**Background**

We supply drive modules to a large maker of classroom robot kits. Its contract with us is renewed every year, and kits already in schools must accept whatever we ship next. We need a continuous rotation micro servo: a small geared drive whose output turns without end, at a speed and in a direction set by a control pulse. It turns wheels, drums and small cranks.

**Goals**

- 200,000 a year.
- At 4.8 V, 0.12 s per 60° without load. At 6 V, 0.157 N m at stall.
- Move 0.3 kg hung from the outermost hole of a supplied single arm, at least 14 mm from the axis. The arm takes 0.8 mm wire links at several radii.
- Stop at a 1.5 ms pulse, with no trimming by the user.
- Learners can see the gears turn.
- Our returns bench can open and reclose it.
- A type mark of at least 15 x 12 mm on one long side, and a batch mark of at least 13 x 9 mm on the other.

**Constraints**

- Mass 9 g without the lead.
- Frame cut-out 23.2 x 12.6 mm, with two 2 mm screws 27.8 mm apart. Servos stand side by side, so the body stays within 12.6 mm of width above the frame too. At most 36 mm over the mounting ends.
- At most 19 mm below the mounting face and 18 mm above it, arm and its screw included.
- Output: the 21-tooth, 4.8 mm micro spline, with a 2 mm self-tapping centre screw.
- Supply 4.8 to 6 V. Pulses of 1 to 2 ms at 50 Hz.
- Three-way plug at 2.54 mm pitch for 0.64 mm square pins, supply in the middle. Lead at least 220 mm long, holding against a 10 N pull.
- Dry indoor use, 0 to 55 °C. Learners jam the output now and then, anywhere in that range, and it must survive. No holding is needed without power.

## Design

**One ratio for speed and torque**

0.12 s per 60° is 83 rpm. A brushed flat-can motor of 10 x 8 x 12 mm runs free at 22,000 rpm on 4.8 V and gives 0.9 mN m at stall, at 0.7 A. Speed asks for 22,000 / 83 = 265 : 1. If four gear stages keep about 90 % each, 0.66 in all, the stall torque is 0.9 x 265 x 0.66 = 157 mN m. Both targets meet at the same ratio, with nothing to spare. A can 2 mm longer would fit the height, but it adds about a sixth of the motor's 3.4 g, and the 9 g has no room for that.

With that winding, gear drag would pull the output below 83 rpm. So the motor is wound with fewer turns of thicker wire, at the same mass: on 4.8 V it runs free at 25,000 rpm and gives 1.02 mN m at stall, at 0.9 A. That is 25,000 / 265 = 94 rpm at the output, so drag may take 12 % of the speed; I expect about half of that. The price is current: 0.9 mN m takes 0.7 x 25 / 22 = 0.8 A from the supply.

On 6 V this motor would draw 0.9 x 6 / 4.8 = 1.1 A at stall and load the teeth 1.02 x 1.25 / 0.9 = 1.4 times as hard. So the controller holds the current to 0.8 A and switches the motor off after 1 s at that limit.

**Getting 265 : 1 into 12 mm of width**

The cut-out allows 12.6 mm. I make the case 12.2 wide and 22.7 long. Less walls and running room, the largest wheel is 9.7 mm over its tips.

Three stages would need 6.4 : 1 each, say 7 teeth on 45. A 45-tooth wheel of that size has module 0.21, and its 7-tooth pinion then has a root radius of 0.55 mm. On a 1 mm shaft, whose bore takes 0.52, that leaves 0.03 mm of hub. Four stages it is: 9 : 47 and 10 : 47 at module 0.2, then 7 : 23 twice at module 0.38. The coarse pinions keep 0.51 mm of hub under their roots.

The wheels stand on two lines 5.7 mm apart. The first and third gears run on a fixed pin; the second runs on the output line. The motor stands 5.6 mm beyond the pin. Its flats face along the case, so it takes 8 mm of length and not 10, and the pin's boss fits right behind it.

At stall the last mesh carries 157 / 4.37 = 36 N along the pitch circle, 40 N along the line of action. So the output wheel gets 4.6 mm of face. I estimate 47 MPa in its roots, without a notch factor. PEEK yields near 100 and keeps about 85 at 55 °C; POM would fall from 65 to about 45 there, too little for a hard stall. Running at a third of stall, that is about 16 MPa. Face widths of 0.8, 0.8 and 1.7 mm do for the earlier stages. To make height for the last wheel, the deck under the gears lies 0.5 mm below the upper seam.

**Holding the shafts apart**

A contact ratio of about 1.2 on the coarse stages forgives little, so the shafts decide whether this works. The output runs in a 4.98 mm bore in the turret. Left there alone, it would tip in a bearing only 1.5 mm long, so it needs a second bearing below. A PEEK stem thin enough to pass through the second gear can't be it. With the turret taking 26 N and the deck 13 N, the stem sees 13 x 4.15 = 54 N mm at the gear's underside, or 550 MPa on 1 mm. That is a job for hardened steel: a ground pin of 1 x 12 mm, pressed into the output gear and turning in a closed bush of the deck.

The fixed gear pin, 1 x 14, sees about the same stress from the 40 N spread over the wide pinion. It is pressed 4 mm into the deck and seated in a lobe beside the turret.

A case split lengthwise would put half of every bearing in each moulding, and the shaft distances would depend on how it closes. I stack three mouldings instead: bottom cover, middle case with deck, and top case. The deck's shaft seats come from one mould half, and so do the turret bore and the pin's socket. Bores and seats need ground core pins good to 0.02 mm; ordinary moulding scatter of 0.1 is too much for module 0.2.

The mounting tabs belong to the top case, so the turret's load goes straight to the frame. They span 32.3 mm.

**Mouldings and bought steel**

At 200,000 a year the case parts, gears and horn are injection moulded, without slides. Labels and foam pad are die cut. The case is ABS in a transparent blue grade, with walls of about 1 mm, so the gears show. The gears are PEEK, for the jams at 55 °C. It is dearer than POM, needs hotter moulds and has yet to show that it fills the thin hubs. In each compound gear, one mould half forms wheel, pinion and bore, so that they run true. The motor pinion has only 0.2 mm of hub, so it is nylon, which fills that. The horn is nylon too. Its outer hole lies 16.3 mm out, and 0.3 kg there asks for 0.048 N m.

Snap hooks would save the screws, but they need room inside and don't like being reopened. Four 1 x 21 mm self-tapping screws rise from the cover through the middle case and reach 5 mm into the top case. Motor, ground pins, screws and plug with contacts are bought.

**Motor, board and lead**

From the base up there is 1.1 mm of floor, a foam pad, the board, 12 mm of motor and the deck. The motor's front boss sits in the deck, and a moulded pocket bears on its flats. The motor needs no screws. The pad, squeezed by 0.7 mm, pushes the motor up and takes up the stack's tolerance.

The board is 0.8 mm FR4, soldered to the motor's two terminals. It holds a controller, a regulator and a MOSFET bridge. A locked potentiometer could give the neutral, but it would want the room under the deck where the axle's bush stands. I store the neutral in the controller at the final test.

The three 1.2 mm wires leave through a notch at the lower seam, where a ridge of 0.25 mm squeezes them by a fifth. There is no grommet.

**Assembly and opening**

The gear pin is pressed into the middle case. Motor, pinion, board and lead go in from below as one unit. First, second and third gear drop on from above, then the output gear with its axle, grease and the top case. A horseshoe on the deck roughly centres the second gear until the axle arrives. The cover and screws follow, then test, labels and horn. The horn screw comes loose, and the user fits it before loading the arm. To open the servo, the bench slits the large label at the lower seam and draws four screws; to lift the top case off the gears, it also takes out the horn screw and pulls off the horn.

**Against the brief**

- Speed: 94 rpm, or 0.106 s per 60°, from the motor's free speed. The 0.12 s holds if gear drag takes no more than 12 % of that; to be tested with the final gears.
- Stall torque: 0.157 N m if the gears keep 66 %; to be tested. On 4.8 V I expect the same: the motor could draw 0.9 A there, so at room temperature it reaches the 0.8 A limit even with the bridge taking some of the voltage. At 55 °C its copper resists 14 % more, which leaves 0.9 / 1.14 = 0.79 A at most, and slightly less torque.
- 0.3 kg on the arm: 0.048 N m against 0.05 running; to be tested with the torque. Reach of 16.3 mm and 1 mm holes for the links: met.
- Turning without end: met, by a full ring of teeth and no stop.
- Control by 1 to 2 ms pulses, and the stop at 1.5 ms without trimming: to be tested. The firmware isn't written, and the current limit depends on it.
- Mass: about 9 g by estimate, with no margin; to be weighed. If it is over, the case walls must be thinned.
- Cut-out: met, 22.7 long and 12.4 wide over both labels. Width above the frame: met, 12.0. Screw pitch 27.8 and span 32.3: met.
- Height: met, 17 mm below the mounting face and 15.9 above it with the horn screw fitted.
- Spline, centre screw and plug: met, with 21 teeth on 4.8 mm, a 2 x 5 mm screw, and sockets at 2.54 mm for 0.64 mm pins, supply in the middle. Supply range: the motor suits it; the board is to be tested at 4.8 and 6 V. Lead: met, 250 mm. Its 10 N pull: to be tested.
- Visible gears and reopening: met, at the price of a new label each time.
- Marks: met, 17.6 x 14 and 15.2 x 11 mm.
- 200,000 a year: moulded and bought pieces suit it; the gear moulds' accuracy, and that PEEK fills the thin hubs, are to be proven.
- Dry use at 0 to 55 °C: not shown yet; speed and torque are to be measured at both ends.
- Jams: to be tested, cold, at room temperature and at 55 °C. At 55 °C the PEEK gears keep about 85 MPa against 47 in a hard stall, 1.8 times as much, but without the notch at the root and the rotor's momentum in a sudden stop. A blow on the horn can also strip a tooth. These peaks must be worked out before release; above 85 MPa, the last stage needs more face or a slipping clutch. A jam hot on 4.8 V, or at a low speed setting, stays under 0.8 A and doesn't switch the motor off, so the firmware must judge a stall by the current for the voltage applied.

Play at the horn will be about 2.6° by my estimate, which I accept in a drive that controls speed.

design.py (build123d, millimetres) builds the pieces and their assembly, and ends with product, the parts list, where each made piece names the folder of its shop programs. Its other words: bodies: what moves as one, the first standing still; joins: how the copies of a body hold; joints: a tree, each at 0 in the pose drawn; couples: gears, screws, belts and cables; cables: drawn only; order: each copy with the way it comes from, and how far; show: about six seconds of the product at work; stands: false if it is held, hung or bolted down; mounted: what a wall, door or bench holds; beside: lies by the product; yearly: how many are made in a year; spec: the ratings, loads, sizes and flows of such a product; drives: what moves each axis; tools: tool points with their payload.

FILE: design.py
from collections import namedtuple
from math import acos, atan, cos, degrees, hypot, pi, radians, sin, sqrt, tan

from build123d import *

# Continuous-rotation digital micro servo, 9 g. y runs along the case toward the lead; heights count from the base.

# Case: three mouldings in transparent blue, widest at the lower seam
CASE_W, CASE_L, CASE_CORNER = 12.2, 22.7, 0.65
LOWER_SEAM, UPPER_SEAM, SHOULDER, TURRET_TOP = 5.4, 17, 23.1, 27
WALL = 1.1
DRAFT, EDGE, SEAM_EDGE = 0.5, 0.2, 0.1
INNER_EDGE, POST_BLEND = 0.3, 0.5
TURRET_D, LOBE_D, LOBE_BLEND = 11.8, 6.2, 0.4
PANEL_W, PANEL_L, PANEL_Y, PANEL_CORNER, PANEL_DEPTH = 9, 6.2, -7.1, 0.6, 0.1
GATE_WELL_D, GATE_WELL_DEPTH, GATE_FROM_PIN = 1.3, 0.15, 1.5  # the well that sinks a gate's scar
PANEL_EJECTOR_D, PANEL_EJECTOR_PITCH, PANEL_EJECTOR_Y = 2.5, 5.2, -7.6
LEAD_IN, SMALL_LEAD_IN, BORE_LEAD_IN = 0.3, 0.15, 0.1
SEAT_PLAY = 0.05  # a side, where one piece is located in another
LAP_W, LAP_H, LAP_GAP, LAP_LEAD_IN = 0.55, 0.7, 0.15, 0.2  # tongue in the lower seam
LIP_H, LIP_TAPER = 0.4, 15  # lips on the deck that locate the top case
WHEEL_ROOM_D, TURRET_ROOM_D, LOBE_ROOM_D = 10.1, 9.8, 4.1  # room for the gears
DECK, DECK_L, DECK_CORNER = 16.5, 18, 2  # the deck lies sunk below the upper seam
TOP_W = CASE_W - 2 * (UPPER_SEAM - LOWER_SEAM) * tan(radians(DRAFT))
TOP_L = TOP_W + CASE_L - CASE_W
DECK_UNDER = DECK - WALL

# Mounting tabs: the 9 g servo pattern, two 2 mm screws at 27.8, in a cut-out of 23.2 x 12.6
TAB_SPAN, TAB_W, TAB_T, TAB_CORNER = 32.3, 11.8, 2.5, 0.5
TAB_PITCH, TAB_HOLE, TAB_SLOT, TAB_POCKET = 27.8, 2.1, 1.2, 1.3
TAB_COLLAR, EJECTOR_D, EJECTOR_PITCH, EJECTOR_DEPTH = 0.9, 1.5, 7, 0.05

# Case screws, from below
SCREW_D, SCREW_L, SCREW_PITCH_X, SCREW_PITCH_Y = 1, 21, 9.4, 19.9
SCREW_HEAD_D, SCREW_HEAD_H, SCREW_TIP, CROSS_L, CROSS_W, CROSS_DEPTH = 1.9, 0.8, 0.8, 1.1, 0.25, 0.5  # in diameters
SCREW_SEAT, SEAT_D, POST_D = 1, 2.2, 2.9
SCREW_CLEAR, SCREW_PILOT, PILOT_DEPTH = 1.1, 0.8, 5.5
SCREWS = [(sx * SCREW_PITCH_X / 2, sy * SCREW_PITCH_Y / 2) for sx in (-1, 1) for sy in (-1, 1)]

# Shaft lines
OUTPUT_Y = CASE_L / 2 - CASE_W / 2
PIN_DISTANCE = 5.7
MOTOR_DISTANCE = 5.6
PIN_Y = OUTPUT_Y - PIN_DISTANCE
MOTOR_Y = PIN_Y - MOTOR_DISTANCE

# How far a root's arc runs up the flank, in modules: on the coarse wheels so far that it meets the flank without a corner
ROOT_ROUND, FULL_ROUND = 0.15, 0.35

# Spur stages from the motor out, 265 : 1 in all. Each pinion is shifted out and its wheel as far in; shift and addenda are in modules.
# The two long pinions have few, coarse teeth, which leaves 0.5 of hub under their roots for the melt and the torque
# Behind each stage: its contact ratio as drawn and with all play taken up, and the bending stress in its roots at the current limit,
# where one tooth carries all. PEEK yields near 100 MPa, and near 85 at 55 °C
Stage = namedtuple("Stage", "pinion wheel module width shift pinion_addendum wheel_addendum wheel_round")
STAGES = [
    Stage(9, 47, 0.2, 0.8, 0.35, 0.9, 1.15, ROOT_ROUND),  # 1.38, 1.21; 11 MPa
    Stage(10, 47, 0.2, 0.8, 0.35, 0.9, 1.1, ROOT_ROUND),  # 1.35, 1.19; 45 MPa
    Stage(7, 23, 0.38, 1.7, 0.35, 0.88, 1, FULL_ROUND),  # 1.20, 1.11; 43 MPa
    Stage(7, 23, 0.38, 4.6, 0.35, 0.88, 1, FULL_ROUND),  # 1.20, 1.07; 47 MPa
]
PRESSURE_ANGLE, BACKLASH, TIP_CLEARANCE = 25, 0.03, 0.05
GEAR_SEAT_D, GEAR_SEAT_H, WHEEL_GAP, END_FLOAT = 2.6, 0.1, 0.25, 0.15
GEAR_FEET = [DECK + GEAR_SEAT_H + sum(stage.width + WHEEL_GAP for stage in STAGES[:k]) for k in range(4)]  # the wheels' undersides
GEAR_GATES, GEAR_GATE_R = 3, 3
NOSE_D, NOSE_H = 1.6, 0.2  # thrust nose under the third gear
BEARINGS_UNDER = 25.5  # thrust face of the top case
PINION_FOOT, PINION_H = 16.4, 1.8
KEEPER_D, KEEPER_OFFSET, KEEPER_UNDER = 1.2, 0.5, 18.6  # peg over the motor pinion
RUNNING_PLAY, JOURNAL_PLAY, SOCKET_PLAY = 0.04, 0.08, 0.02  # on the diameter, from ground core pins
AXLE_PRESS, PINION_PRESS, SPLINE_PRESS = 0.03, 0.03, 0.03  # on the diameter

# The gear pin carries the first and third gear. It is seated in the lobe, and pressed into the deck between three flats,
# which crush without stretching the boss; both its holes are blind
CRUSH_FLATS, CRUSH = 3, 0.01
PIN_D, PIN_L, PIN_FOOT, PIN_HEADROOM, PIN_BOSS_D, PIN_CHAMFER = 1, 14, 12.5, 0.1, 3, 0.1
# The axle is the output gear's stem: pressed into it, it passes through the second gear and turns in a closed bush of the deck.
AXLE_D, AXLE_L, AXLE_FOOT, AXLE_BUSH_D, GREASE_ROOM = 1, 12, 13.2, 3.2, 0.3
HORSESHOE_D, HORSESHOE_BORE, HORSESHOE_FLAT, PILOT_H = 3.6, 1.7, 0.7, 0.15  # horseshoe under the second gear
JOURNAL_D, COLLAR_D, BEARING_BOSS_D = 4.9, 6, 6.8
HUB_D, WEB_RECESS_D, WEB_RECESS_DEPTH = 3.4, 5.8, 2

# Output spline: the 21-tooth, 4.8 mm micro servo spline, with a pilot for the horn screw
SPLINE_TEETH, SPLINE_D, SPLINE_ROOT_D, SPLINE_TOP, SPLINE_L, SPLINE_LAND = 21, 4.8, 4.4, 30.3, 3, 0.12
HORN_PILOT, HORN_PILOT_DEPTH = 1.6, 4.5

# Single-arm horn, pushed on as delivered; the user fits its screw before it carries a load
HORN_TOP, HORN_H, HORN_HUB_D, HORN_T, HORN_TIP_D = 32.5, 4.2, 7, 1.5, 4
HORN_RECESS_D, HORN_RECESS_DEPTH, HORN_BORE = 4.8, 1.2, 2.2
HORN_HOLES, HORN_FIRST, HORN_PITCH, HORN_HOLE, HORN_LARGE_HOLE = 7, 4.3, 2, 1, 1.6
HORN_REACH = HORN_FIRST + (HORN_HOLES - 1) * HORN_PITCH
HORN_ANGLE = -89

# The horn screw comes loose with the servo, and stands by the plug. Fitted, its head bears in the horn's recess
# and it bites 4 into the spline's pilot
HORN_SCREW_D, HORN_SCREW_L, HORN_SCREW_AT = 2, 5, (22, 72)

# Flat-can motor, shaft up
MOTOR_D, MOTOR_FLATS, MOTOR_L, CAP_L, CAN_EDGE = 10, 8, 12, 1.4, 0.4
MOTOR_BOSS_D, MOTOR_BOSS_H, REAR_BOSS_D, REAR_BOSS_H = 3.6, 0.7, 3, 1
SHAFT_D, SHAFT_OUT, SHAFT_FLAT, ARMATURE_D, ARMATURE_L, AIR_GAP = 1, 2.9, 0.35, 6.6, 8, 0.2
TERMINAL_W, TERMINAL_T, TERMINAL_L, TERMINAL_PITCH = 0.9, 0.2, 1.3, 6.6
MOTOR_PLAY, CROSS_WALL_H, RIB_W, RIB_PITCH = 0.12, 6, 0.9, 3
MOTOR_REAR = DECK_UNDER - MOTOR_L

# Self-adhesive foam pad, drawn at its free thickness: squeezed by 0.7 under the motor's rear boss, it holds the motor up
# against the deck and takes up 0.25 either way in the stack
PAD_D, PAD_T = 4.5, 2

# Circuit board: soldered to the motor's terminals, flat on its cap; its far end lies over two ledges of the cover.
# It clears walls and screw posts by 0.35 or more
BOARD_W, BOARD_FROM, BOARD_TO, BOARD_T, BOARD_CORNER, BOARD_BOSS_HOLE = 9.2, -9.6, 9, 0.8, 2.4, 3.2
TERMINAL_HOLE, WIRE_HOLE, WIRE_PAD_PITCH, WIRE_PAD_Y = 1.1, 0.8, 1.6, 7.7
LEDGE_Y, LEDGE_SPAN, LEDGE_GAP = 5.5, 8, 0.25

# Labels, one on each long side: the large one crosses the lower seam, the small one lies between the seams
LABEL_L, LABEL_H, LABEL_T, LABEL_Z, LABEL_CORNER = 17.6, 14, 0.1, 9.5, 0.1
SMALL_LABEL_L, SMALL_LABEL_H, SMALL_LABEL_Z = 15.2, 11, 11.1

# Three-wire lead
WIRE_D, NOTCH_W = 1.2, 3.7
GRIP_W, GRIP_H = 0.5, 0.25  # ridge in the notch
WIRE_Z = LOWER_SEAM - WIRE_D / 2
LEAD_DRIFT, LEAD_LEAN, LEAD_STRAIGHT_Y = -3, -0.13, (20, 28)
LEAD_L, COIL_Y, COIL_TURNS, COIL_PITCH, LEAD_TAIL = 250, 57, 4, 4, 8
COIL_R = (LEAD_L - LEAD_TAIL - (COIL_Y - CASE_L / 2)) / (2 * pi * COIL_TURNS)

# JR servo plug: three sockets at 2.54 for 0.64 square pins, keyed by two bevels
PLUG_W, PLUG_L, PLUG_T, PLUG_PITCH, PLUG_KEY, PLUG_FRONT = 7.9, 14, 2.6, 2.54, 0.6, 0.8
CONTACT_W, CONTACT_L, CONTACT_BORE, LATCH_W, LATCH_L, LATCH_Y = 1.5, 11, 0.7, 1.3, 2.6, 7
PLUG_AT = (LEAD_DRIFT + COIL_TURNS * COIL_PITCH, COIL_Y + LEAD_TAIL, PLUG_T / 2)

UP = (Align.CENTER, Align.CENTER, Align.MIN)
DOWN = (Align.CENTER, Align.CENTER, Align.MAX)


def level(z):
    return Plane.XY.offset(z)


def under(z):
    """The plane at height z that faces down."""
    return Plane((0, 0, z), x_dir=(-1, 0, 0), z_dir=(0, 0, -1))


def at_height(part, z):
    return part.edges().filter_by(lambda e: all(abs(e.position_at(t).Z - z) < 1e-4 for t in (0, 0.3, 1)))


def rims(part, z, d):
    """The round edges of diameter d at height z."""
    return at_height(part, z).filter_by(GeomType.CIRCLE).filter_by(lambda e: abs(2 * e.radius - d) < 1e-3)


def case_room(plane, width, length):
    """The inside of a case part, between its four screw posts."""
    with BuildSketch(plane) as room:
        Rectangle(width, length)
        with Locations(*SCREWS):
            Circle(POST_D / 2, mode=Mode.SUBTRACT)
        fillet(room.vertices(), POST_BLEND)
    return room.sketch


def teeth_outline(z, stage, pinion):
    """A stage's pinion or wheel at height z: involute teeth with round roots, one of them along +x."""
    module, teeth, shift = (stage.module, stage.pinion, stage.shift) if pinion else (stage.module, stage.wheel, -stage.shift)
    own, mate = (stage.pinion_addendum, stage.wheel_addendum) if pinion else (stage.wheel_addendum, stage.pinion_addendum)
    alpha, pitch_r, step = radians(PRESSURE_ANGLE), module * teeth / 2, 360 / teeth
    base_r, tip_r, foot_r = pitch_r * cos(alpha), pitch_r + module * (shift + own), pitch_r + module * (shift - mate)
    thickness = module * (pi / 2 + 2 * shift * tan(alpha)) - BACKLASH / 2
    round_r = foot_r + (ROOT_ROUND if pinion else stage.wheel_round) * module
    start_r = max(base_r, round_r)

    def flank(r, side, turn=0.0):
        roll = acos(min(base_r / r, 1))
        half = thickness / (2 * pitch_r) + tan(alpha) - alpha - tan(roll) + roll
        return Vector(r, 0).rotate(Axis.Z, turn + side * degrees(half))

    radii = [start_r + (tip_r - start_r) * (k / 4) ** 1.5 for k in range(5)]
    with BuildSketch(level(z)) as outline:
        with BuildLine():
            for turn in (k * step for k in range(teeth)):
                for side in (-1, 1):
                    Spline([flank(r, side, turn) for r in radii])
                    if start_r > round_r:
                        Line(flank(round_r, side, turn), flank(start_r, side, turn))
                ThreePointArc(flank(tip_r, -1, turn), flank(tip_r, 0, turn), flank(tip_r, 1, turn))
                ThreePointArc(flank(round_r, 1, turn), flank(foot_r - TIP_CLEARANCE, 0, turn + step / 2), flank(round_r, -1, turn + step))
        make_face()
    return outline.sketch


def spline_outline(z, less=0.0):
    """The output serration at height z, smaller by less on the diameter."""
    step, half = 360 / SPLINE_TEETH, degrees(SPLINE_LAND / SPLINE_D)
    tooth = [(SPLINE_D, -half), (SPLINE_D, half), (SPLINE_ROOT_D, step / 2 - half), (SPLINE_ROOT_D, step / 2 + half)]
    with BuildSketch(level(z)) as outline:
        Polygon([Vector((d - less) / 2, 0).rotate(Axis.Z, k * step + a) for k in range(SPLINE_TEETH) for d, a in tooth], align=None)
    return outline.sketch


def motor_outline(plane, y=0.0, play=0.0):
    with BuildSketch(plane) as outline, Locations(Location((0, y), 90)):
        Circle(MOTOR_D / 2 + play)
        Rectangle(MOTOR_FLATS + 2 * play, 2 * MOTOR_D, mode=Mode.INTERSECT)
    return outline.sketch


def make_top_case():
    ceiling = SHOULDER - PANEL_DEPTH - WALL
    with BuildPart() as case:
        with BuildSketch(level(UPPER_SEAM)):
            RectangleRounded(TOP_W, TOP_L, CASE_CORNER - (CASE_W - TOP_W) / 2)
        extrude(amount=SHOULDER - UPPER_SEAM, taper=DRAFT)
        fillet(at_height(case, SHOULDER), EDGE)
        # Turret over the output gear, with the lobe over the gear pin
        with BuildSketch(level(SHOULDER - 2 * EDGE)) as turret:
            with Locations(Location((0, OUTPUT_Y), -90)):
                Circle(TURRET_D / 2)
            with Locations(Location((0, PIN_Y), 90)):
                Circle(LOBE_D / 2)
            fillet(turret.vertices().filter_by(lambda v: LOBE_D / 4 < abs(v.X) < LOBE_D / 2), LOBE_BLEND)
        extrude(amount=TURRET_TOP - SHOULDER + 2 * EDGE, taper=DRAFT)
        fillet(at_height(case, TURRET_TOP), EDGE)
        with BuildSketch(level(SHOULDER)):
            with Locations((0, PANEL_Y)):
                RectangleRounded(PANEL_W, PANEL_L, PANEL_CORNER)
        extrude(amount=-PANEL_DEPTH, mode=Mode.SUBTRACT)
        with Locations((0, PIN_Y + GATE_FROM_PIN, TURRET_TOP)):
            Cylinder(GATE_WELL_D / 2, GATE_WELL_DEPTH, align=DOWN, mode=Mode.SUBTRACT)
        # Slotted tabs, cored from below
        with BuildPart() as tabs:
            with BuildSketch(level(UPPER_SEAM)):
                RectangleRounded(TAB_W, TAB_SPAN, TAB_CORNER)
            extrude(amount=TAB_T, taper=DRAFT)
            fillet(at_height(tabs, UPPER_SEAM + TAB_T), EDGE)
        with BuildSketch(level(UPPER_SEAM)) as keyholes:
            with Locations((0, TAB_PITCH / 2)):
                Circle(TAB_HOLE / 2)
                Rectangle(TAB_SLOT, TAB_PITCH / 4, align=(Align.CENTER, Align.MIN))
            mirror(about=Plane.XZ)
        extrude(amount=TAB_T, mode=Mode.SUBTRACT)
        with BuildSketch(level(UPPER_SEAM)):
            Rectangle(TAB_W - 2 * WALL, TAB_SPAN - 2 * WALL)
            Rectangle(TAB_W, TOP_L - EDGE, mode=Mode.SUBTRACT)
            add(offset(keyholes.sketch_local, TAB_COLLAR, mode=Mode.PRIVATE), mode=Mode.SUBTRACT)
        extrude(amount=TAB_POCKET, taper=DRAFT, mode=Mode.SUBTRACT)
        with BuildSketch(level(UPPER_SEAM + TAB_POCKET)):
            with GridLocations(EJECTOR_PITCH, TAB_PITCH, 2, 2):
                Circle(EJECTOR_D / 2)
        extrude(amount=EJECTOR_DEPTH, mode=Mode.SUBTRACT)
        # Gear room, scalloped for the wheels
        extrude(case_room(level(UPPER_SEAM), TOP_W - 2 * WALL, TOP_L - 2 * WALL), amount=ceiling - UPPER_SEAM, taper=DRAFT, mode=Mode.SUBTRACT)
        fillet(at_height(case, ceiling), INNER_EDGE)
        for y, d, top in ((PIN_Y, WHEEL_ROOM_D, ceiling), (OUTPUT_Y, WHEEL_ROOM_D, GEAR_FEET[2] + WHEEL_GAP),
                          (OUTPUT_Y, TURRET_ROOM_D, TURRET_TOP - WALL), (PIN_Y, LOBE_ROOM_D, BEARINGS_UNDER)):
            with BuildSketch(level(UPPER_SEAM)):
                with Locations((0, y)):
                    Circle(d / 2)
            extrude(amount=top - UPPER_SEAM, taper=DRAFT, mode=Mode.SUBTRACT)
        fillet(at_height(case, TURRET_TOP - WALL), INNER_EDGE)
        with BuildSketch(level(ceiling)):
            with Locations((0, PANEL_EJECTOR_Y)), GridLocations(PANEL_EJECTOR_PITCH, 0, 2, 1):
                Circle(PANEL_EJECTOR_D / 2)
        extrude(amount=EJECTOR_DEPTH, mode=Mode.SUBTRACT)
        # Peg that keeps the motor pinion from riding up its shaft
        with BuildSketch(under(ceiling)):
            with Locations((0, MOTOR_Y - KEEPER_OFFSET)):
                Circle(KEEPER_D / 2)
        extrude(amount=ceiling - KEEPER_UNDER, taper=2 * DRAFT)
        # Output bearing and the pin's socket, in one boss
        with BuildSketch(level(BEARINGS_UNDER)):
            with Locations((0, OUTPUT_Y)):
                Circle(BEARING_BOSS_D / 2)
            with Locations((0, (OUTPUT_Y + PIN_Y) / 2)):
                Rectangle(PIN_BOSS_D, PIN_DISTANCE)
        extrude(amount=TURRET_TOP - WALL - BEARINGS_UNDER)
        with Locations((0, OUTPUT_Y, BEARINGS_UNDER)):
            Cylinder((JOURNAL_D + JOURNAL_PLAY) / 2, TURRET_TOP - BEARINGS_UNDER, align=UP, mode=Mode.SUBTRACT)
        with Locations((0, PIN_Y, BEARINGS_UNDER)):
            Cylinder((PIN_D + SOCKET_PLAY) / 2, PIN_FOOT + PIN_L + PIN_HEADROOM - BEARINGS_UNDER, align=UP, mode=Mode.SUBTRACT)
        chamfer(rims(case, BEARINGS_UNDER, JOURNAL_D + JOURNAL_PLAY), SMALL_LEAD_IN)
        chamfer(rims(case, BEARINGS_UNDER, PIN_D + SOCKET_PLAY), BORE_LEAD_IN)
        with Locations(*[(x, y, UPPER_SEAM) for x, y in SCREWS]):
            Cylinder(SCREW_PILOT / 2, PILOT_DEPTH, align=UP, mode=Mode.SUBTRACT)
        chamfer(rims(case, UPPER_SEAM, SCREW_PILOT), SMALL_LEAD_IN)
    return case.part


def make_middle_case():
    room_w, room_l = CASE_W - 2 * WALL, CASE_L - 2 * WALL
    pocket = MOTOR_FLATS / 2 + SEAT_PLAY
    lip_y = TOP_L / 2 - WALL - POST_BLEND
    lip_x = SCREW_PITCH_X / 2 - sqrt((POST_D / 2 + POST_BLEND) ** 2 - (SCREW_PITCH_Y / 2 - lip_y) ** 2)
    with BuildPart() as case:
        with BuildSketch(level(LOWER_SEAM)):
            RectangleRounded(CASE_W, CASE_L, CASE_CORNER)
        extrude(amount=UPPER_SEAM - LOWER_SEAM, taper=DRAFT)
        chamfer(at_height(case, LOWER_SEAM) + at_height(case, UPPER_SEAM), SEAM_EDGE)
        # Tongues for the bottom cover, open for the lead
        with BuildSketch(level(LOWER_SEAM)):
            Rectangle(room_w + 2 * (LAP_W - SEAT_PLAY), SCREW_PITCH_Y - POST_D - 2 * LEAD_IN)
            Rectangle(SCREW_PITCH_X - POST_D - 2 * LEAD_IN, room_l + 2 * (LAP_W - SEAT_PLAY))
        extrude(amount=LAP_GAP - LAP_H)
        chamfer(at_height(case, LOWER_SEAM + LAP_GAP - LAP_H), LAP_LEAD_IN)
        with BuildSketch(level(LOWER_SEAM)):
            Rectangle(room_w, room_l)
            Rectangle(NOTCH_W, CASE_L, align=(Align.CENTER, Align.MIN))
        extrude(amount=-LAP_H, mode=Mode.SUBTRACT)
        extrude(case_room(level(LOWER_SEAM), room_w, room_l), amount=DECK_UNDER - LOWER_SEAM, taper=DRAFT, mode=Mode.SUBTRACT)
        fillet(at_height(case, DECK_UNDER), INNER_EDGE)
        extrude(motor_outline(level(LOWER_SEAM), MOTOR_Y, MOTOR_PLAY), amount=DECK_UNDER - LOWER_SEAM, taper=DRAFT, mode=Mode.SUBTRACT)
        # Motor pocket: a cross wall that carries the pin's boss, and two ribs on the end wall
        with BuildSketch(under(DECK_UNDER)):
            with Locations((0, MOTOR_Y + pocket)):
                Rectangle(room_w + WALL / 2, WALL, align=(Align.CENTER, Align.MIN))
            with Locations(*[(side * RIB_PITCH / 2, MOTOR_Y - pocket) for side in (-1, 1)]):
                Rectangle(RIB_W, WALL, align=(Align.CENTER, Align.MAX))
        extrude(amount=CROSS_WALL_H, taper=DRAFT)
        with BuildSketch(under(DECK_UNDER)):
            with Locations((0, PIN_Y)):
                Circle(PIN_BOSS_D / 2)
        extrude(amount=DECK_UNDER - PIN_FOOT + WALL, taper=DRAFT)
        # Bush for the axle
        with BuildSketch(under(DECK_UNDER)):
            with Locations((0, OUTPUT_Y)):
                Circle(AXLE_BUSH_D / 2)
        extrude(amount=DECK_UNDER - AXLE_FOOT + GREASE_ROOM + WALL, taper=DRAFT)
        # Sunk deck, and lips for the top case
        with BuildSketch(under(UPPER_SEAM)):
            RectangleRounded(WHEEL_ROOM_D, DECK_L, DECK_CORNER)
        extrude(amount=UPPER_SEAM - DECK, taper=DRAFT, mode=Mode.SUBTRACT)
        with BuildSketch(level(UPPER_SEAM)):
            with Locations((0, lip_y), (0, -lip_y)):
                SlotCenterToCenter(2 * lip_x, 2 * (POST_BLEND - SEAT_PLAY))
        extrude(amount=LIP_H, taper=LIP_TAPER)
        # The second gear's thrust seat: a horseshoe that stands clear of the axle and of the first gear's wheel
        with BuildSketch(level(DECK)):
            with Locations((0, OUTPUT_Y)):
                Circle(HORSESHOE_D / 2)
                Circle(HORSESHOE_BORE / 2, mode=Mode.SUBTRACT)
                Rectangle(HORSESHOE_BORE, HORSESHOE_D, align=(Align.CENTER, Align.MAX), mode=Mode.SUBTRACT)
            with Locations((0, OUTPUT_Y - HORSESHOE_FLAT)):
                Rectangle(HORSESHOE_D, HORSESHOE_D, align=(Align.CENTER, Align.MAX), mode=Mode.SUBTRACT)
        extrude(amount=GEAR_FEET[1] + PILOT_H - DECK, taper=DRAFT)
        with Locations((0, PIN_Y, DECK)):
            Cylinder(GEAR_SEAT_D / 2, GEAR_SEAT_H, align=UP)
        # The three shaft seats
        with BuildSketch(level(PIN_FOOT)):
            with Locations((0, PIN_Y)):
                Circle((PIN_D + RUNNING_PLAY) / 2)
                RegularPolygon(PIN_D / 2 - CRUSH, CRUSH_FLATS, major_radius=False, rotation=90, mode=Mode.INTERSECT)
        extrude(amount=PIN_L, mode=Mode.SUBTRACT)
        with Locations((0, PIN_Y, GEAR_FEET[0])):
            Cone(PIN_D / 2 - BORE_LEAD_IN, PIN_D / 2 + SMALL_LEAD_IN, BORE_LEAD_IN + SMALL_LEAD_IN, align=DOWN, mode=Mode.SUBTRACT)
        with Locations((0, OUTPUT_Y, AXLE_FOOT - GREASE_ROOM)):
            Cylinder((AXLE_D + RUNNING_PLAY) / 2, AXLE_L, align=UP, mode=Mode.SUBTRACT)
        with Locations((0, MOTOR_Y, DECK_UNDER)):
            Cylinder((MOTOR_BOSS_D + RUNNING_PLAY) / 2, WALL, align=UP, mode=Mode.SUBTRACT)
        chamfer(rims(case, DECK, AXLE_D + RUNNING_PLAY) + rims(case, DECK_UNDER, MOTOR_BOSS_D + RUNNING_PLAY), SMALL_LEAD_IN)
        # Screw holes, tapered from both ends
        half = (UPPER_SEAM - LOWER_SEAM) / 2
        mouth = SCREW_CLEAR / 2 + half * tan(radians(DRAFT))
        with Locations(*[(x, y, LOWER_SEAM + half) for x, y in SCREWS]):
            Cone(SCREW_CLEAR / 2, mouth, half, align=UP, mode=Mode.SUBTRACT)
            Cone(mouth, SCREW_CLEAR / 2, half, align=DOWN, mode=Mode.SUBTRACT)
    return case.part


def make_bottom_cover():
    room_w, room_l = CASE_W - 2 * WALL, CASE_L - 2 * WALL
    with BuildPart() as cover:
        with BuildSketch(under(LOWER_SEAM)):
            RectangleRounded(CASE_W, CASE_L, CASE_CORNER)
        extrude(amount=LOWER_SEAM, taper=DRAFT)
        fillet(at_height(cover, 0), EDGE)
        extrude(case_room(under(LOWER_SEAM), room_w, room_l), amount=LOWER_SEAM - WALL, taper=DRAFT, mode=Mode.SUBTRACT)
        fillet(at_height(cover, WALL), INNER_EDGE)
        extrude(motor_outline(under(LOWER_SEAM), MOTOR_Y, MOTOR_PLAY), amount=LOWER_SEAM - MOTOR_REAR + MOTOR_PLAY, taper=DRAFT, mode=Mode.SUBTRACT)
        # Rebates for the middle case's tongues, flared at the rim
        for flare, depth, taper in ((0, LAP_H, 0), (BORE_LEAD_IN, BORE_LEAD_IN, 45)):
            with BuildSketch(under(LOWER_SEAM)):
                Rectangle(room_w + 2 * (LAP_W + flare), SCREW_PITCH_Y - POST_D - LEAD_IN + 2 * flare)
                Rectangle(SCREW_PITCH_X - POST_D - LEAD_IN + 2 * flare, room_l + 2 * (LAP_W + flare))
            extrude(amount=depth, taper=taper, mode=Mode.SUBTRACT)
        # Corner seats that sink the screw heads, backed by steps inside
        with BuildSketch(level(WALL)):
            with Locations(*SCREWS):
                Circle(SEAT_D / 2 + WALL)
            Rectangle(CASE_W - WALL, CASE_L - WALL, mode=Mode.INTERSECT)
        extrude(amount=SCREW_SEAT, taper=DRAFT)
        with BuildSketch():
            with Locations(*[(x + x / abs(x) * SEAT_D / 2, y + y / abs(y) * SEAT_D / 2) for x, y in SCREWS]):
                RectangleRounded(2 * SEAT_D, 2 * SEAT_D, SEAT_D / 2)
        extrude(amount=SCREW_SEAT, mode=Mode.SUBTRACT)
        with Locations(*SCREWS):
            Cylinder(SCREW_CLEAR / 2, LOWER_SEAM, align=UP, mode=Mode.SUBTRACT)
        chamfer(rims(cover, SCREW_SEAT, SCREW_CLEAR), SMALL_LEAD_IN / 2)
        # Ledges under the board's far end
        with BuildSketch(level(WALL)):
            with Locations((0, LEDGE_Y)):
                Rectangle(CASE_W - WALL, RIB_W)
                Rectangle(LEDGE_SPAN, RIB_W, mode=Mode.SUBTRACT)
        extrude(amount=MOTOR_REAR - BOARD_T - LEDGE_GAP - WALL, taper=DRAFT)
        # Notch for the lead
        with Locations((0, CASE_L / 2, LOWER_SEAM)):
            Box(NOTCH_W, 3 * WALL, WIRE_D, align=DOWN, mode=Mode.SUBTRACT)
        # Strain relief: a ridge squeezes the insulation by a fifth against the middle case's rim
        with BuildSketch(Plane.YZ):
            with Locations(((CASE_L - WALL) / 2, LOWER_SEAM - WIRE_D)):
                Trapezoid(GRIP_W, GRIP_H, 70, align=(Align.CENTER, Align.MIN))
        extrude(amount=NOTCH_W / 2, both=True)
    return cover.part


def compound_gear(k, top, axle_d, pilot_d=0, nose_d=0):
    """The wheel of stage k under the pinion of the next stage, whose end is the thrust face at the height top.
    A recess of pilot_d centres the gear on its seat until its axle comes; a nose of nose_d stands on the gear below"""
    width = STAGES[k].width
    with BuildPart() as gear:
        extrude(teeth_outline(0, STAGES[k], False), amount=width, dir=(0, 0, 1))
        extrude(teeth_outline(width, STAGES[k + 1], True), amount=top - GEAR_FEET[k] - width, dir=(0, 0, 1))
        if pilot_d:
            Cylinder(pilot_d / 2, PILOT_H, align=UP, mode=Mode.SUBTRACT)
        if nose_d:
            Cylinder(nose_d / 2, NOSE_H, align=DOWN)
        with PolarLocations(GEAR_GATE_R, GEAR_GATES):
            Cylinder(GATE_WELL_D / 2, GATE_WELL_DEPTH, align=UP, mode=Mode.SUBTRACT)
        Hole((axle_d + RUNNING_PLAY) / 2)
        mouth = PILOT_H if pilot_d else -NOSE_H if nose_d else 0
        chamfer(rims(gear, mouth, axle_d + RUNNING_PLAY), BORE_LEAD_IN if nose_d else SMALL_LEAD_IN)
    return gear.part


def make_first_gear():
    """Its fine pinion ends just above the wheel that it drives, so that the thin hub is short enough to fill"""
    return compound_gear(0, GEAR_FEET[2] - NOSE_H, PIN_D)


def make_second_gear():
    return compound_gear(1, GEAR_FEET[3], AXLE_D, pilot_d=HORSESHOE_D + 2 * SMALL_LEAD_IN)


def make_third_gear():
    return compound_gear(2, BEARINGS_UNDER - END_FLOAT, PIN_D, nose_d=NOSE_D)


def make_motor_pinion():
    """Pressed on down to the end of the shaft's flat, which carries the torque"""
    with BuildPart() as pinion:
        extrude(teeth_outline(0, STAGES[0], True), amount=PINION_H, dir=(0, 0, 1))
        with BuildSketch():
            Circle((SHAFT_D - PINION_PRESS) / 2)
            with Locations((SHAFT_FLAT, 0)):
                Rectangle(SHAFT_D, SHAFT_D, align=(Align.MIN, Align.CENTER), mode=Mode.SUBTRACT)
        extrude(amount=PINION_H, mode=Mode.SUBTRACT)
    return pinion.part


def make_output_gear():
    """A full ring of teeth and no stop lug; it runs in the turret above and, by its axle, in the deck below"""
    foot, width = GEAR_FEET[3], STAGES[3].width
    top = SPLINE_TOP - foot
    with BuildPart() as gear:
        extrude(teeth_outline(0, STAGES[3], False), amount=width, dir=(0, 0, 1))
        with BuildSketch():
            Circle(WEB_RECESS_D / 2)
            Circle(HUB_D / 2, mode=Mode.SUBTRACT)
        extrude(amount=WEB_RECESS_DEPTH, taper=2 * DRAFT, mode=Mode.SUBTRACT)
        fillet(at_height(gear, WEB_RECESS_DEPTH), INNER_EDGE)
        with Locations((0, 0, width)):
            Cylinder(COLLAR_D / 2, BEARINGS_UNDER - END_FLOAT - foot - width, align=UP)
            Cylinder(JOURNAL_D / 2, top - SPLINE_L - width, align=UP)
        fillet(rims(gear, BEARINGS_UNDER - END_FLOAT - foot, JOURNAL_D), EDGE)
        Cylinder((AXLE_D - AXLE_PRESS) / 2, AXLE_FOOT + AXLE_L - foot, align=UP, mode=Mode.SUBTRACT)
        chamfer(rims(gear, 0, AXLE_D - AXLE_PRESS), BORE_LEAD_IN)
        extrude(spline_outline(top - SPLINE_L), amount=SPLINE_L)
        # Lead-in on the spline's end
        with BuildSketch(Plane.XZ):
            Polygon((SPLINE_D / 2 - LEAD_IN, top), (SPLINE_D / 2 + LEAD_IN, top - 2 * LEAD_IN), (SPLINE_D / 2 + LEAD_IN, top), align=None)
        revolve(axis=Axis.Z, mode=Mode.SUBTRACT)
        with Locations((0, 0, top)):
            Cylinder(HORN_PILOT / 2, HORN_PILOT_DEPTH, align=DOWN, mode=Mode.SUBTRACT)
        chamfer(rims(gear, top, HORN_PILOT), SMALL_LEAD_IN)
    return gear.part


def make_horn():
    """The arm lies along +x, and the top face at z = 0."""
    hub_r, tip_r = HORN_HUB_D / 2, HORN_TIP_D / 2
    lean = acos((hub_r - tip_r) / HORN_REACH)
    with BuildPart() as horn:
        with BuildSketch(level(-HORN_T)):
            with BuildLine():
                hub = CenterArc((0, 0), hub_r, degrees(lean), 360 - 2 * degrees(lean))
                tip = CenterArc((HORN_REACH, 0), tip_r, -degrees(lean), 2 * degrees(lean))
                Line(hub @ 1, tip @ 0)
                Line(tip @ 1, hub @ 0)
            make_face()
        extrude(amount=HORN_T, taper=2 * DRAFT)
        fillet(at_height(horn, 0), EDGE)
        with BuildSketch(under(-HORN_T)):
            Circle(hub_r)
        extrude(amount=HORN_H - HORN_T, taper=2 * DRAFT)
        # Splined socket, a press fit by hand
        extrude(spline_outline(-HORN_H, SPLINE_PRESS), amount=SPLINE_TOP - HORN_TOP + HORN_H, mode=Mode.SUBTRACT)
        with Locations((0, 0, -HORN_H)):
            Cone(SPLINE_D / 2 + SMALL_LEAD_IN, SPLINE_ROOT_D / 2 - SMALL_LEAD_IN, LEAD_IN + SMALL_LEAD_IN, align=UP, mode=Mode.SUBTRACT)
        CounterBoreHole(HORN_BORE / 2, HORN_RECESS_D / 2, HORN_RECESS_DEPTH, HORN_H)
        for k in range(HORN_HOLES):
            with Locations((HORN_FIRST + k * HORN_PITCH, 0)):
                Hole((HORN_LARGE_HOLE if k == HORN_HOLES - 2 else HORN_HOLE) / 2)
    return horn.part


def make_board():
    """Bare board; its +z face, with the bridge's transistors, looks at the bottom cover."""
    with BuildPart() as board:
        with BuildSketch() as outline:
            with Locations((0, (BOARD_FROM + BOARD_TO) / 2)):
                Rectangle(BOARD_W, BOARD_TO - BOARD_FROM)
            chamfer(outline.vertices(), BOARD_CORNER)
            with Locations((0, MOTOR_Y)):
                Circle(BOARD_BOSS_HOLE / 2, mode=Mode.SUBTRACT)
            for y, pitch, count, d in ((MOTOR_Y, TERMINAL_PITCH, 2, TERMINAL_HOLE), (WIRE_PAD_Y, WIRE_PAD_PITCH, 3, WIRE_HOLE)):
                with Locations((0, y)), GridLocations(pitch, 0, count, 1):
                    Circle(d / 2, mode=Mode.SUBTRACT)
        extrude(amount=BOARD_T)
    return board.part


def make_motor_pad():
    with BuildPart() as pad:
        Cylinder(PAD_D / 2, PAD_T, align=UP)
    return pad.part


def label_film(length, height):
    """Self-adhesive black film, without its print."""
    with BuildPart() as label:
        with BuildSketch():
            RectangleRounded(height, length, LABEL_CORNER)
        extrude(amount=LABEL_T)
    return label.part


def make_label():
    return label_film(LABEL_L, LABEL_H)


def make_small_label():
    return label_film(SMALL_LABEL_L, SMALL_LABEL_H)


def make_motor_can():
    """Can with its magnets and front bush; the front face is z = 0."""
    with BuildPart() as can:
        extrude(motor_outline(Plane.XY), amount=CAP_L - MOTOR_L)
        fillet(at_height(can, 0), CAN_EDGE)
        Cylinder(MOTOR_BOSS_D / 2, MOTOR_BOSS_H, align=UP)
        with Locations((0, 0, -MOTOR_BOSS_H)):
            Cylinder(ARMATURE_D / 2 + AIR_GAP, MOTOR_L, align=DOWN, mode=Mode.SUBTRACT)
        Hole((SHAFT_D + SOCKET_PLAY) / 2)
    return can.part


def make_motor_cap():
    """Brush cap with the rear bush; the rear face is z = 0."""
    with BuildPart() as cap:
        extrude(motor_outline(Plane.XY), amount=CAP_L)
        chamfer(at_height(cap, 0), LEAD_IN)
        Cylinder(REAR_BOSS_D / 2, REAR_BOSS_H, align=DOWN)
        Cylinder((SHAFT_D + SOCKET_PLAY) / 2, CAP_L, align=UP, mode=Mode.SUBTRACT)
        with GridLocations(TERMINAL_PITCH, 0, 2, 1):
            Box(TERMINAL_T, TERMINAL_W, CAP_L / 2, align=UP, mode=Mode.SUBTRACT)
    return cap.part


def make_motor_terminal():
    with BuildPart() as terminal:
        with Locations((0, 0, -TERMINAL_L)):
            Box(TERMINAL_T, TERMINAL_W, TERMINAL_L + CAP_L / 2, align=UP)
    return terminal.part


def make_motor_rotor():
    """Shaft and armature; the can's front face is z = 0."""
    with BuildPart() as rotor:
        with Locations((0, 0, -MOTOR_L)):
            Cylinder(SHAFT_D / 2, MOTOR_L + SHAFT_OUT, align=UP)
        chamfer(rims(rotor, SHAFT_OUT, SHAFT_D), PIN_CHAMFER)
        with Locations((SHAFT_FLAT, 0, PINION_FOOT - DECK_UNDER)):
            Box(SHAFT_D, SHAFT_D, SHAFT_OUT, align=(Align.MIN, Align.CENTER, Align.MIN), mode=Mode.SUBTRACT)
        with Locations((0, 0, -MOTOR_BOSS_H - AIR_GAP / 2)):
            Cylinder(ARMATURE_D / 2, ARMATURE_L, align=DOWN)
    return rotor.part


def ground_pin(d, length):
    with BuildPart() as pin:
        Cylinder(d / 2, length, align=UP)
        chamfer(pin.edges().filter_by(GeomType.CIRCLE), PIN_CHAMFER)
    return pin.part


def make_gear_pin():
    return ground_pin(PIN_D, PIN_L)


def make_axle():
    return ground_pin(AXLE_D, AXLE_L)


def tapping_screw(d, length):
    head_h = SCREW_HEAD_H * d
    with BuildPart() as screw:
        Cylinder(SCREW_HEAD_D * d / 2, head_h, align=UP)
        fillet(at_height(screw, head_h), head_h / 2)
        Cylinder(d / 2, length, align=DOWN)
        with BuildSketch(Plane.XZ):
            Polygon((d / 10, -length), (d / 2, -length), (d / 2, SCREW_TIP * d - length), align=None)
        revolve(axis=Axis.Z, mode=Mode.SUBTRACT)
        with BuildSketch(level(head_h)):
            Rectangle(CROSS_L * d, CROSS_W * d)
            Rectangle(CROSS_W * d, CROSS_L * d)
        extrude(amount=-CROSS_DEPTH * d, mode=Mode.SUBTRACT)
    return screw.part


def make_case_screw():
    return tapping_screw(SCREW_D, SCREW_L)


def make_horn_screw():
    return tapping_screw(HORN_SCREW_D, HORN_SCREW_L)


def make_plug_housing():
    """The wires enter at y = 0."""
    with BuildPart() as plug:
        Box(PLUG_W, PLUG_L, PLUG_T, align=(Align.CENTER, Align.MIN, Align.CENTER))
        chamfer(plug.edges().filter_by(Axis.Y).group_by(Axis.Z)[0], PLUG_KEY)
        with GridLocations(PLUG_PITCH, 0, 3, 1):
            Box(CONTACT_W, PLUG_L - PLUG_FRONT, CONTACT_W, align=(Align.CENTER, Align.MIN, Align.CENTER), mode=Mode.SUBTRACT)
            Box(CONTACT_BORE + EDGE, PLUG_L, CONTACT_BORE + EDGE, align=(Align.CENTER, Align.MIN, Align.CENTER), mode=Mode.SUBTRACT)
            with Locations((0, LATCH_Y)):
                Box(LATCH_W, LATCH_L, PLUG_T, align=UP, mode=Mode.SUBTRACT)
    return plug.part


def make_plug_contact():
    """A crimped socket with its latch; the wire ends at y = 0."""
    with BuildPart() as contact:
        with BuildSketch(Plane.XZ):
            Rectangle(CONTACT_W, CONTACT_W)
        extrude(amount=-CONTACT_L)
        with Locations((0, CONTACT_L, 0)):
            Box(CONTACT_BORE, CONTACT_L / 2, CONTACT_BORE, align=(Align.CENTER, Align.MAX, Align.CENTER), mode=Mode.SUBTRACT)
        with Locations((0, LATCH_Y - LATCH_L / 2 - (PLUG_L - PLUG_FRONT - CONTACT_L), CONTACT_W / 2)):
            Box(LATCH_W - EDGE, LATCH_L / 2, LEAD_IN, align=(Align.CENTER, Align.MIN, Align.MIN))
    return contact.part


def meshed(angle, teeth, mate_teeth, toward):
    """The angle of a gear that lies in the direction toward, and meshes with one that stands at angle."""
    return toward + 180 + 180 / mate_teeth - (angle - toward) * teeth / mate_teeth


THIRD_ANGLE = meshed(HORN_ANGLE, STAGES[3].wheel, STAGES[3].pinion, -90)
SECOND_ANGLE = meshed(THIRD_ANGLE, STAGES[2].wheel, STAGES[2].pinion, 90)
FIRST_ANGLE = meshed(SECOND_ANGLE, STAGES[1].wheel, STAGES[1].pinion, -90)
PINION_ANGLE = meshed(FIRST_ANGLE, STAGES[0].wheel, STAGES[0].pinion, -90)
LABEL_X, SMALL_LABEL_X = (CASE_W / 2 - (z - LOWER_SEAM) * tan(radians(DRAFT)) for z in (LABEL_Z, SMALL_LABEL_Z))
CONTACT_Y = PLUG_AT[1] + PLUG_L - PLUG_FRONT - CONTACT_L
HORN_TIP = [HORN_REACH * cos(radians(HORN_ANGLE)), OUTPUT_Y + HORN_REACH * sin(radians(HORN_ANGLE)), HORN_TOP]


def wire(side, finish):
    """One core of the lead: from its pad on the board, through the notch and the coil, to its contact in the plug."""
    x, ahead, lead = side * WIRE_D, [0, 1, 0], COIL_PITCH / (2 * pi * COIL_R)
    rise = 2 * atan((WIRE_Z - MOTOR_REAR - WIRE_D / 2) / (CASE_L / 2 - WALL - WIRE_PAD_Y))
    way = [([side * WIRE_PAD_PITCH, WIRE_PAD_Y, MOTOR_REAR + WIRE_D / 2], [0, cos(rise), sin(rise)]), ([x, CASE_L / 2 - WALL, WIRE_Z], ahead), ([x, CASE_L / 2 + WALL, WIRE_Z], ahead),
           *[([x + LEAD_LEAN * (y - CASE_L / 2 - WALL), y, WIRE_Z], [LEAD_LEAN, 1, 0]) for y in LEAD_STRAIGHT_Y]]
    for k in range(6 * COIL_TURNS + 1):
        a = k * pi / 3
        way.append(([x + LEAD_DRIFT + COIL_PITCH * k / 6, COIL_Y + COIL_R * sin(a), PLUG_T / 4 + COIL_R * (1 - cos(a))], [v / hypot(1, lead) for v in (lead, cos(a), sin(a))]))
    way += [([PLUG_AT[0] + side * PLUG_PITCH, y, PLUG_AT[2]], ahead) for y in (PLUG_AT[1], CONTACT_Y)]
    return {"d": WIRE_D, "finish": finish, "through": [["frame", point, direction] for point, direction in way]}

if __name__ == "__main__":
    screw, terminal, contact = make_case_screw(), make_motor_terminal(), make_plug_contact()
    assembly = Compound(children=[
        Location((0, 0, 0)) * make_middle_case(),  # Middle case-1
        Location((0, 0, 0)) * make_top_case(),  # Top case-1
        Location((0, 0, 0)) * make_bottom_cover(),  # Bottom cover-1
        *[Location((x, y, SCREW_SEAT), (180, 0, 0)) * screw for x, y in SCREWS],  # Case screw
        Location((LABEL_X, 0, LABEL_Z), (0, 90 - DRAFT, 0)) * make_label(),  # Label-1
        Location((-SMALL_LABEL_X, 0, SMALL_LABEL_Z), (0, DRAFT - 90, 0)) * make_small_label(),  # Small label-1
        Location((0, PIN_Y, PIN_FOOT)) * make_gear_pin(),  # Gear pin-1
        Location((0, OUTPUT_Y, AXLE_FOOT)) * make_axle(),  # Axle-1
        Location((0, MOTOR_Y, DECK_UNDER)) * make_motor_can(),  # Motor can-1
        Location((0, MOTOR_Y, MOTOR_REAR)) * make_motor_cap(),  # Motor cap-1
        *[Location((side * TERMINAL_PITCH / 2, MOTOR_Y, MOTOR_REAR)) * terminal for side in (-1, 1)],  # Motor terminal
        Location((0, MOTOR_Y, DECK_UNDER), PINION_ANGLE) * make_motor_rotor(),  # Motor rotor-1
        Location((0, MOTOR_Y, PINION_FOOT), PINION_ANGLE) * make_motor_pinion(),  # Motor pinion-1
        Location((0, PIN_Y, GEAR_FEET[0]), FIRST_ANGLE) * make_first_gear(),  # First gear-1
        Location((0, OUTPUT_Y, GEAR_FEET[1]), SECOND_ANGLE) * make_second_gear(),  # Second gear-1
        Location((0, PIN_Y, GEAR_FEET[2]), THIRD_ANGLE) * make_third_gear(),  # Third gear-1
        Location((0, OUTPUT_Y, GEAR_FEET[3]), HORN_ANGLE) * make_output_gear(),  # Output gear-1
        Location((0, OUTPUT_Y, HORN_TOP), HORN_ANGLE) * make_horn(),  # Horn-1
        Location((*HORN_SCREW_AT, SCREW_HEAD_H * HORN_SCREW_D), (180, 0, 0)) * make_horn_screw(),  # Horn screw-1
        Location((0, 0, MOTOR_REAR), (0, 180, 0)) * make_board(),  # Board-1
        Location((0, MOTOR_Y, WALL)) * make_motor_pad(),  # Motor pad-1
        Location(PLUG_AT) * make_plug_housing(),  # Plug housing-1
        *[Location((PLUG_AT[0] + side * PLUG_PITCH, CONTACT_Y, PLUG_AT[2])) * contact for side in (-1, 0, 1)],  # Plug contact
    ])

BLUE, WHITE, BLACK, BEIGE = "#0033d9 clear plastic", "#f1f1f4 plastic", "#2b2b2e plastic", "#cbb692 plastic"
MOTOR = "brushed DC motor M10, flat can 10 x 8 x 12, 4.8 to 6 V; at 4.8 V 25000 rpm, 1.02 mN m and 0.9 A at stall"
PLUG = "JR servo plug, 3 crimp sockets at 2.54, 3 A"
ABOVE, BELOW = [0, 0, 1], [0, 0, -1]

product = {
    "name": "Continuous-rotation digital micro servo",
    "yearly": 200000,
    "pieces": {
        "Top case": {"folder": "top_case", "material": "ABS", "finish": BLUE},
        "Middle case": {"folder": "middle_case", "material": "ABS", "finish": BLUE},
        "Bottom cover": {"folder": "bottom_cover", "material": "ABS", "finish": BLUE},
        "Motor pinion": {"folder": "motor_pinion", "material": "PA6", "finish": WHITE},  # nylon fills its thin hub
        "First gear": {"folder": "first_gear", "material": "PEEK", "finish": BEIGE},
        "Second gear": {"folder": "second_gear", "material": "PEEK", "finish": BEIGE},
        "Third gear": {"folder": "third_gear", "material": "PEEK", "finish": BEIGE},
        "Output gear": {"folder": "output_gear", "material": "PEEK", "finish": BEIGE},
        "Horn": {"folder": "horn", "material": "PA6", "finish": WHITE},
        "Board": {"folder": "board", "material": "FR4", "finish": "green plastic"},
        "Label": {"folder": "label", "material": "PET", "finish": BLACK},
        "Small label": {"folder": "small_label", "material": "PET", "finish": BLACK},
        "Motor pad": {"folder": "motor_pad", "material": "foam", "finish": "black foam"},
        "Case screw": {"bought": f"TAPPING {SCREW_D:.1f}x{SCREW_L}"},
        "Horn screw": {"bought": f"TAPPING {HORN_SCREW_D:.1f}x{HORN_SCREW_L}"},
        "Gear pin": {"bought": f"ground pin {PIN_D} x {PIN_L}, 100Cr6 hardened to 60 HRC", "finish": "steel", "material": "bearing steel 100Cr6", "grams": 0.086},
        "Axle": {"bought": f"ground pin {AXLE_D} x {AXLE_L}, 100Cr6 hardened to 60 HRC", "finish": "steel", "material": "bearing steel 100Cr6", "grams": 0.074},
        "Motor can": {"bought": MOTOR, "finish": "zinc steel", "material": "steel", "grams": 2.1},
        "Motor cap": {"bought": MOTOR, "finish": "black plastic", "material": "PA6", "grams": 0.2},
        "Motor terminal": {"bought": MOTOR, "finish": "brass", "material": "brass", "grams": 0.003},
        "Motor rotor": {"bought": MOTOR, "finish": "steel", "material": "steel", "grams": 1.1},
        "Plug housing": {"bought": PLUG, "finish": "black plastic", "material": "PA6", "grams": 0.22},
        "Plug contact": {"bought": PLUG, "finish": "brass", "material": "brass", "grams": 0.05},
    },
    "bodies": {
        "frame": ["Middle case-1"],
        "output": ["Output gear-1", "Axle-1", "Horn-1"],
        "third gear": ["Third gear-1"],
        "second gear": ["Second gear-1"],
        "first gear": ["First gear-1"],
        "rotor": ["Motor rotor-1", "Motor pinion-1"],
    },
    "joins": [
        ["Gear pin-1", "Middle case-1", "press"],
        ["Axle-1", "Output gear-1", "press"],  # it carries no torque
        ["Motor pinion-1", "Motor rotor-1", "press"],  # the shaft's flat carries the torque
        ["Horn-1", "Output gear-1", "press"],  # the spline carries the torque
        *[[f"Motor terminal-{k}", "Board-1", "solder"] for k in (1, 2)],
        ["Motor pad-1", "Bottom cover-1", "glue"],
        ["Label-1", "Middle case-1", "glue"],
        ["Label-1", "Bottom cover-1", "glue"],  # it is slit at the seam to open the case
        ["Small label-1", "Middle case-1", "glue"],
    ],
    # Every hinge turns without end. Teeth, pins, the deck's bush and the turret's bore are greased; the grease isn't drawn
    "joints": [{"name": name, "type": "hinge", "on": "frame", "moves": name, "at": [0, y, z], "axis": ABOVE} for name, y, z in (
        ("output", OUTPUT_Y, BEARINGS_UNDER), ("third gear", PIN_Y, GEAR_FEET[2]), ("second gear", OUTPUT_Y, GEAR_FEET[1]),
        ("first gear", PIN_Y, GEAR_FEET[0]), ("rotor", MOTOR_Y, DECK_UNDER))],
    # The couples are listed from the output back; the power runs from the motor out
    "couples": [
        {"follows": "third gear", "drive": "output", "ratio": -STAGES[3].wheel / STAGES[3].pinion, "between": ["Third gear-1", "Output gear-1"]},
        {"follows": "second gear", "drive": "third gear", "ratio": -STAGES[2].wheel / STAGES[2].pinion, "between": ["Second gear-1", "Third gear-1"]},
        {"follows": "first gear", "drive": "second gear", "ratio": -STAGES[1].wheel / STAGES[1].pinion, "between": ["First gear-1", "Second gear-1"]},
        {"follows": "rotor", "drive": "first gear", "ratio": -STAGES[0].wheel / STAGES[0].pinion, "between": ["Motor pinion-1", "First gear-1"]},
    ],
    # The controller holds the motor to 0.8 A, or 0.9 mN m, so that the stall torque is no higher on 6 V: 0.9 mN m x 265 x 0.66 = 0.157 N m,
    # a third of it running; on 4.8 V, 25000 rpm / 265 = 94 rpm, of which drag may take 12 % and leave 83 rpm, or 0.12 s for 60 degrees
    "drives": [{"joint": "output", "by": ["Motor can-1", "Motor rotor-1"], "rated": 0.05, "peak": 0.157, "speed": 498, "brake": False}],
    "tools": [{"on": "Horn-1", "at": HORN_TIP, "payload_kg": 0.3}],
    # Rails: V+ 4.8 to 6 V, 0.8 A at stall, from the receiver through the plug, red core to J1.2, brown core back from J1.3;
    #        3.3 V, 5 mA, from the regulator U2, for the controller U1.
    # Motor: MOSFET bridge Q1 to Q4 (4 A), to the two terminals soldered into the board; Q5 and Q6 drive and interlock its high sides.
    #        The shunt R2 gives U1 the current: U1 limits it to 0.8 A, and after 1 s at the limit switches the motor off.
    # Command: 1 to 2 ms pulses at 50 Hz on the yellow core, through R1 to U1, whose pull-up holds an open core high; 1.5 ms is stop.
    #        The neutral is stored in U1's EEPROM at the final test, so there is no potentiometer. U1's firmware is left out
    # There is no holding brake, encoder or stop button.
    "cables": [wire(-1, "#f2b21c plastic"), wire(0, "#ee2f1e plastic"), wire(1, "#5a322c plastic")],
    "order": [
        {"put": ["Middle case-1"]},
        {"put": ["Gear pin-1"], "from": ABOVE, "travel": 6},
        {"group": "drive unit", "steps": [
            {"put": ["Motor can-1", "Motor cap-1", "Motor terminal-1", "Motor terminal-2", "Motor rotor-1"]},
            {"put": ["Motor pinion-1"], "from": ABOVE, "travel": 4},
            {"put": ["Board-1"], "from": BELOW, "travel": 4},
        ]},
        {"put": ["@drive unit"], "from": BELOW, "travel": 18},
        # The plug comes crimped on its lead, which is soldered to the board before the drive unit goes in
        {"put": ["Plug housing-1", "Plug contact-1", "Plug contact-2", "Plug contact-3"], "from": [0, 1, 0], "travel": 10},
        {"put": ["First gear-1"], "from": ABOVE, "travel": 12},
        {"put": ["Second gear-1"], "from": ABOVE, "travel": 15},
        {"put": ["Third gear-1"], "from": ABOVE, "travel": 18},
        {"group": "output shaft", "steps": [{"put": ["Output gear-1"]}, {"put": ["Axle-1"], "from": BELOW, "travel": 6}]},
        {"put": ["@output shaft"], "from": ABOVE, "travel": 24},
        {"put": ["Top case-1"], "from": ABOVE, "travel": 36},
        {"group": "base", "steps": [{"put": ["Bottom cover-1"]}, {"put": ["Motor pad-1"], "from": ABOVE, "travel": 6}]},
        {"put": ["@base"], "from": BELOW, "travel": 30},
        {"put": [f"Case screw-{k}" for k in (1, 2, 3, 4)], "from": BELOW, "travel": 50},
        {"put": ["Label-1"], "from": [1, 0, 0], "travel": 5},
        {"put": ["Small label-1"], "from": [-1, 0, 0], "travel": 5},
        {"put": ["Horn-1"], "from": ABOVE, "travel": 40},
        {"put": ["Horn screw-1"], "from": ABOVE, "travel": 10},
    ],
    "show": [
        {"move": {"output": 90}, "seconds": 1.2},
        {"move": {"output": 720}, "seconds": 2, "steady": True},
        {"move": {"output": 720}, "seconds": 0.5},
        {"move": {"output": 0}, "seconds": 2.3, "steady": True},
    ],
    # In use it is screwed to a frame by the two tabs of the top case, which take the output's torque and load
    "stands": False,
    "mounted": ["Top case-1"],
    "beside": ["Horn screw-1"],
    "spec": {"grams": 9, "volts": 6, "size": [None, None, HORN_TOP], "loads": [{"joint": "output", "newton_metres": 0.157}]},
}
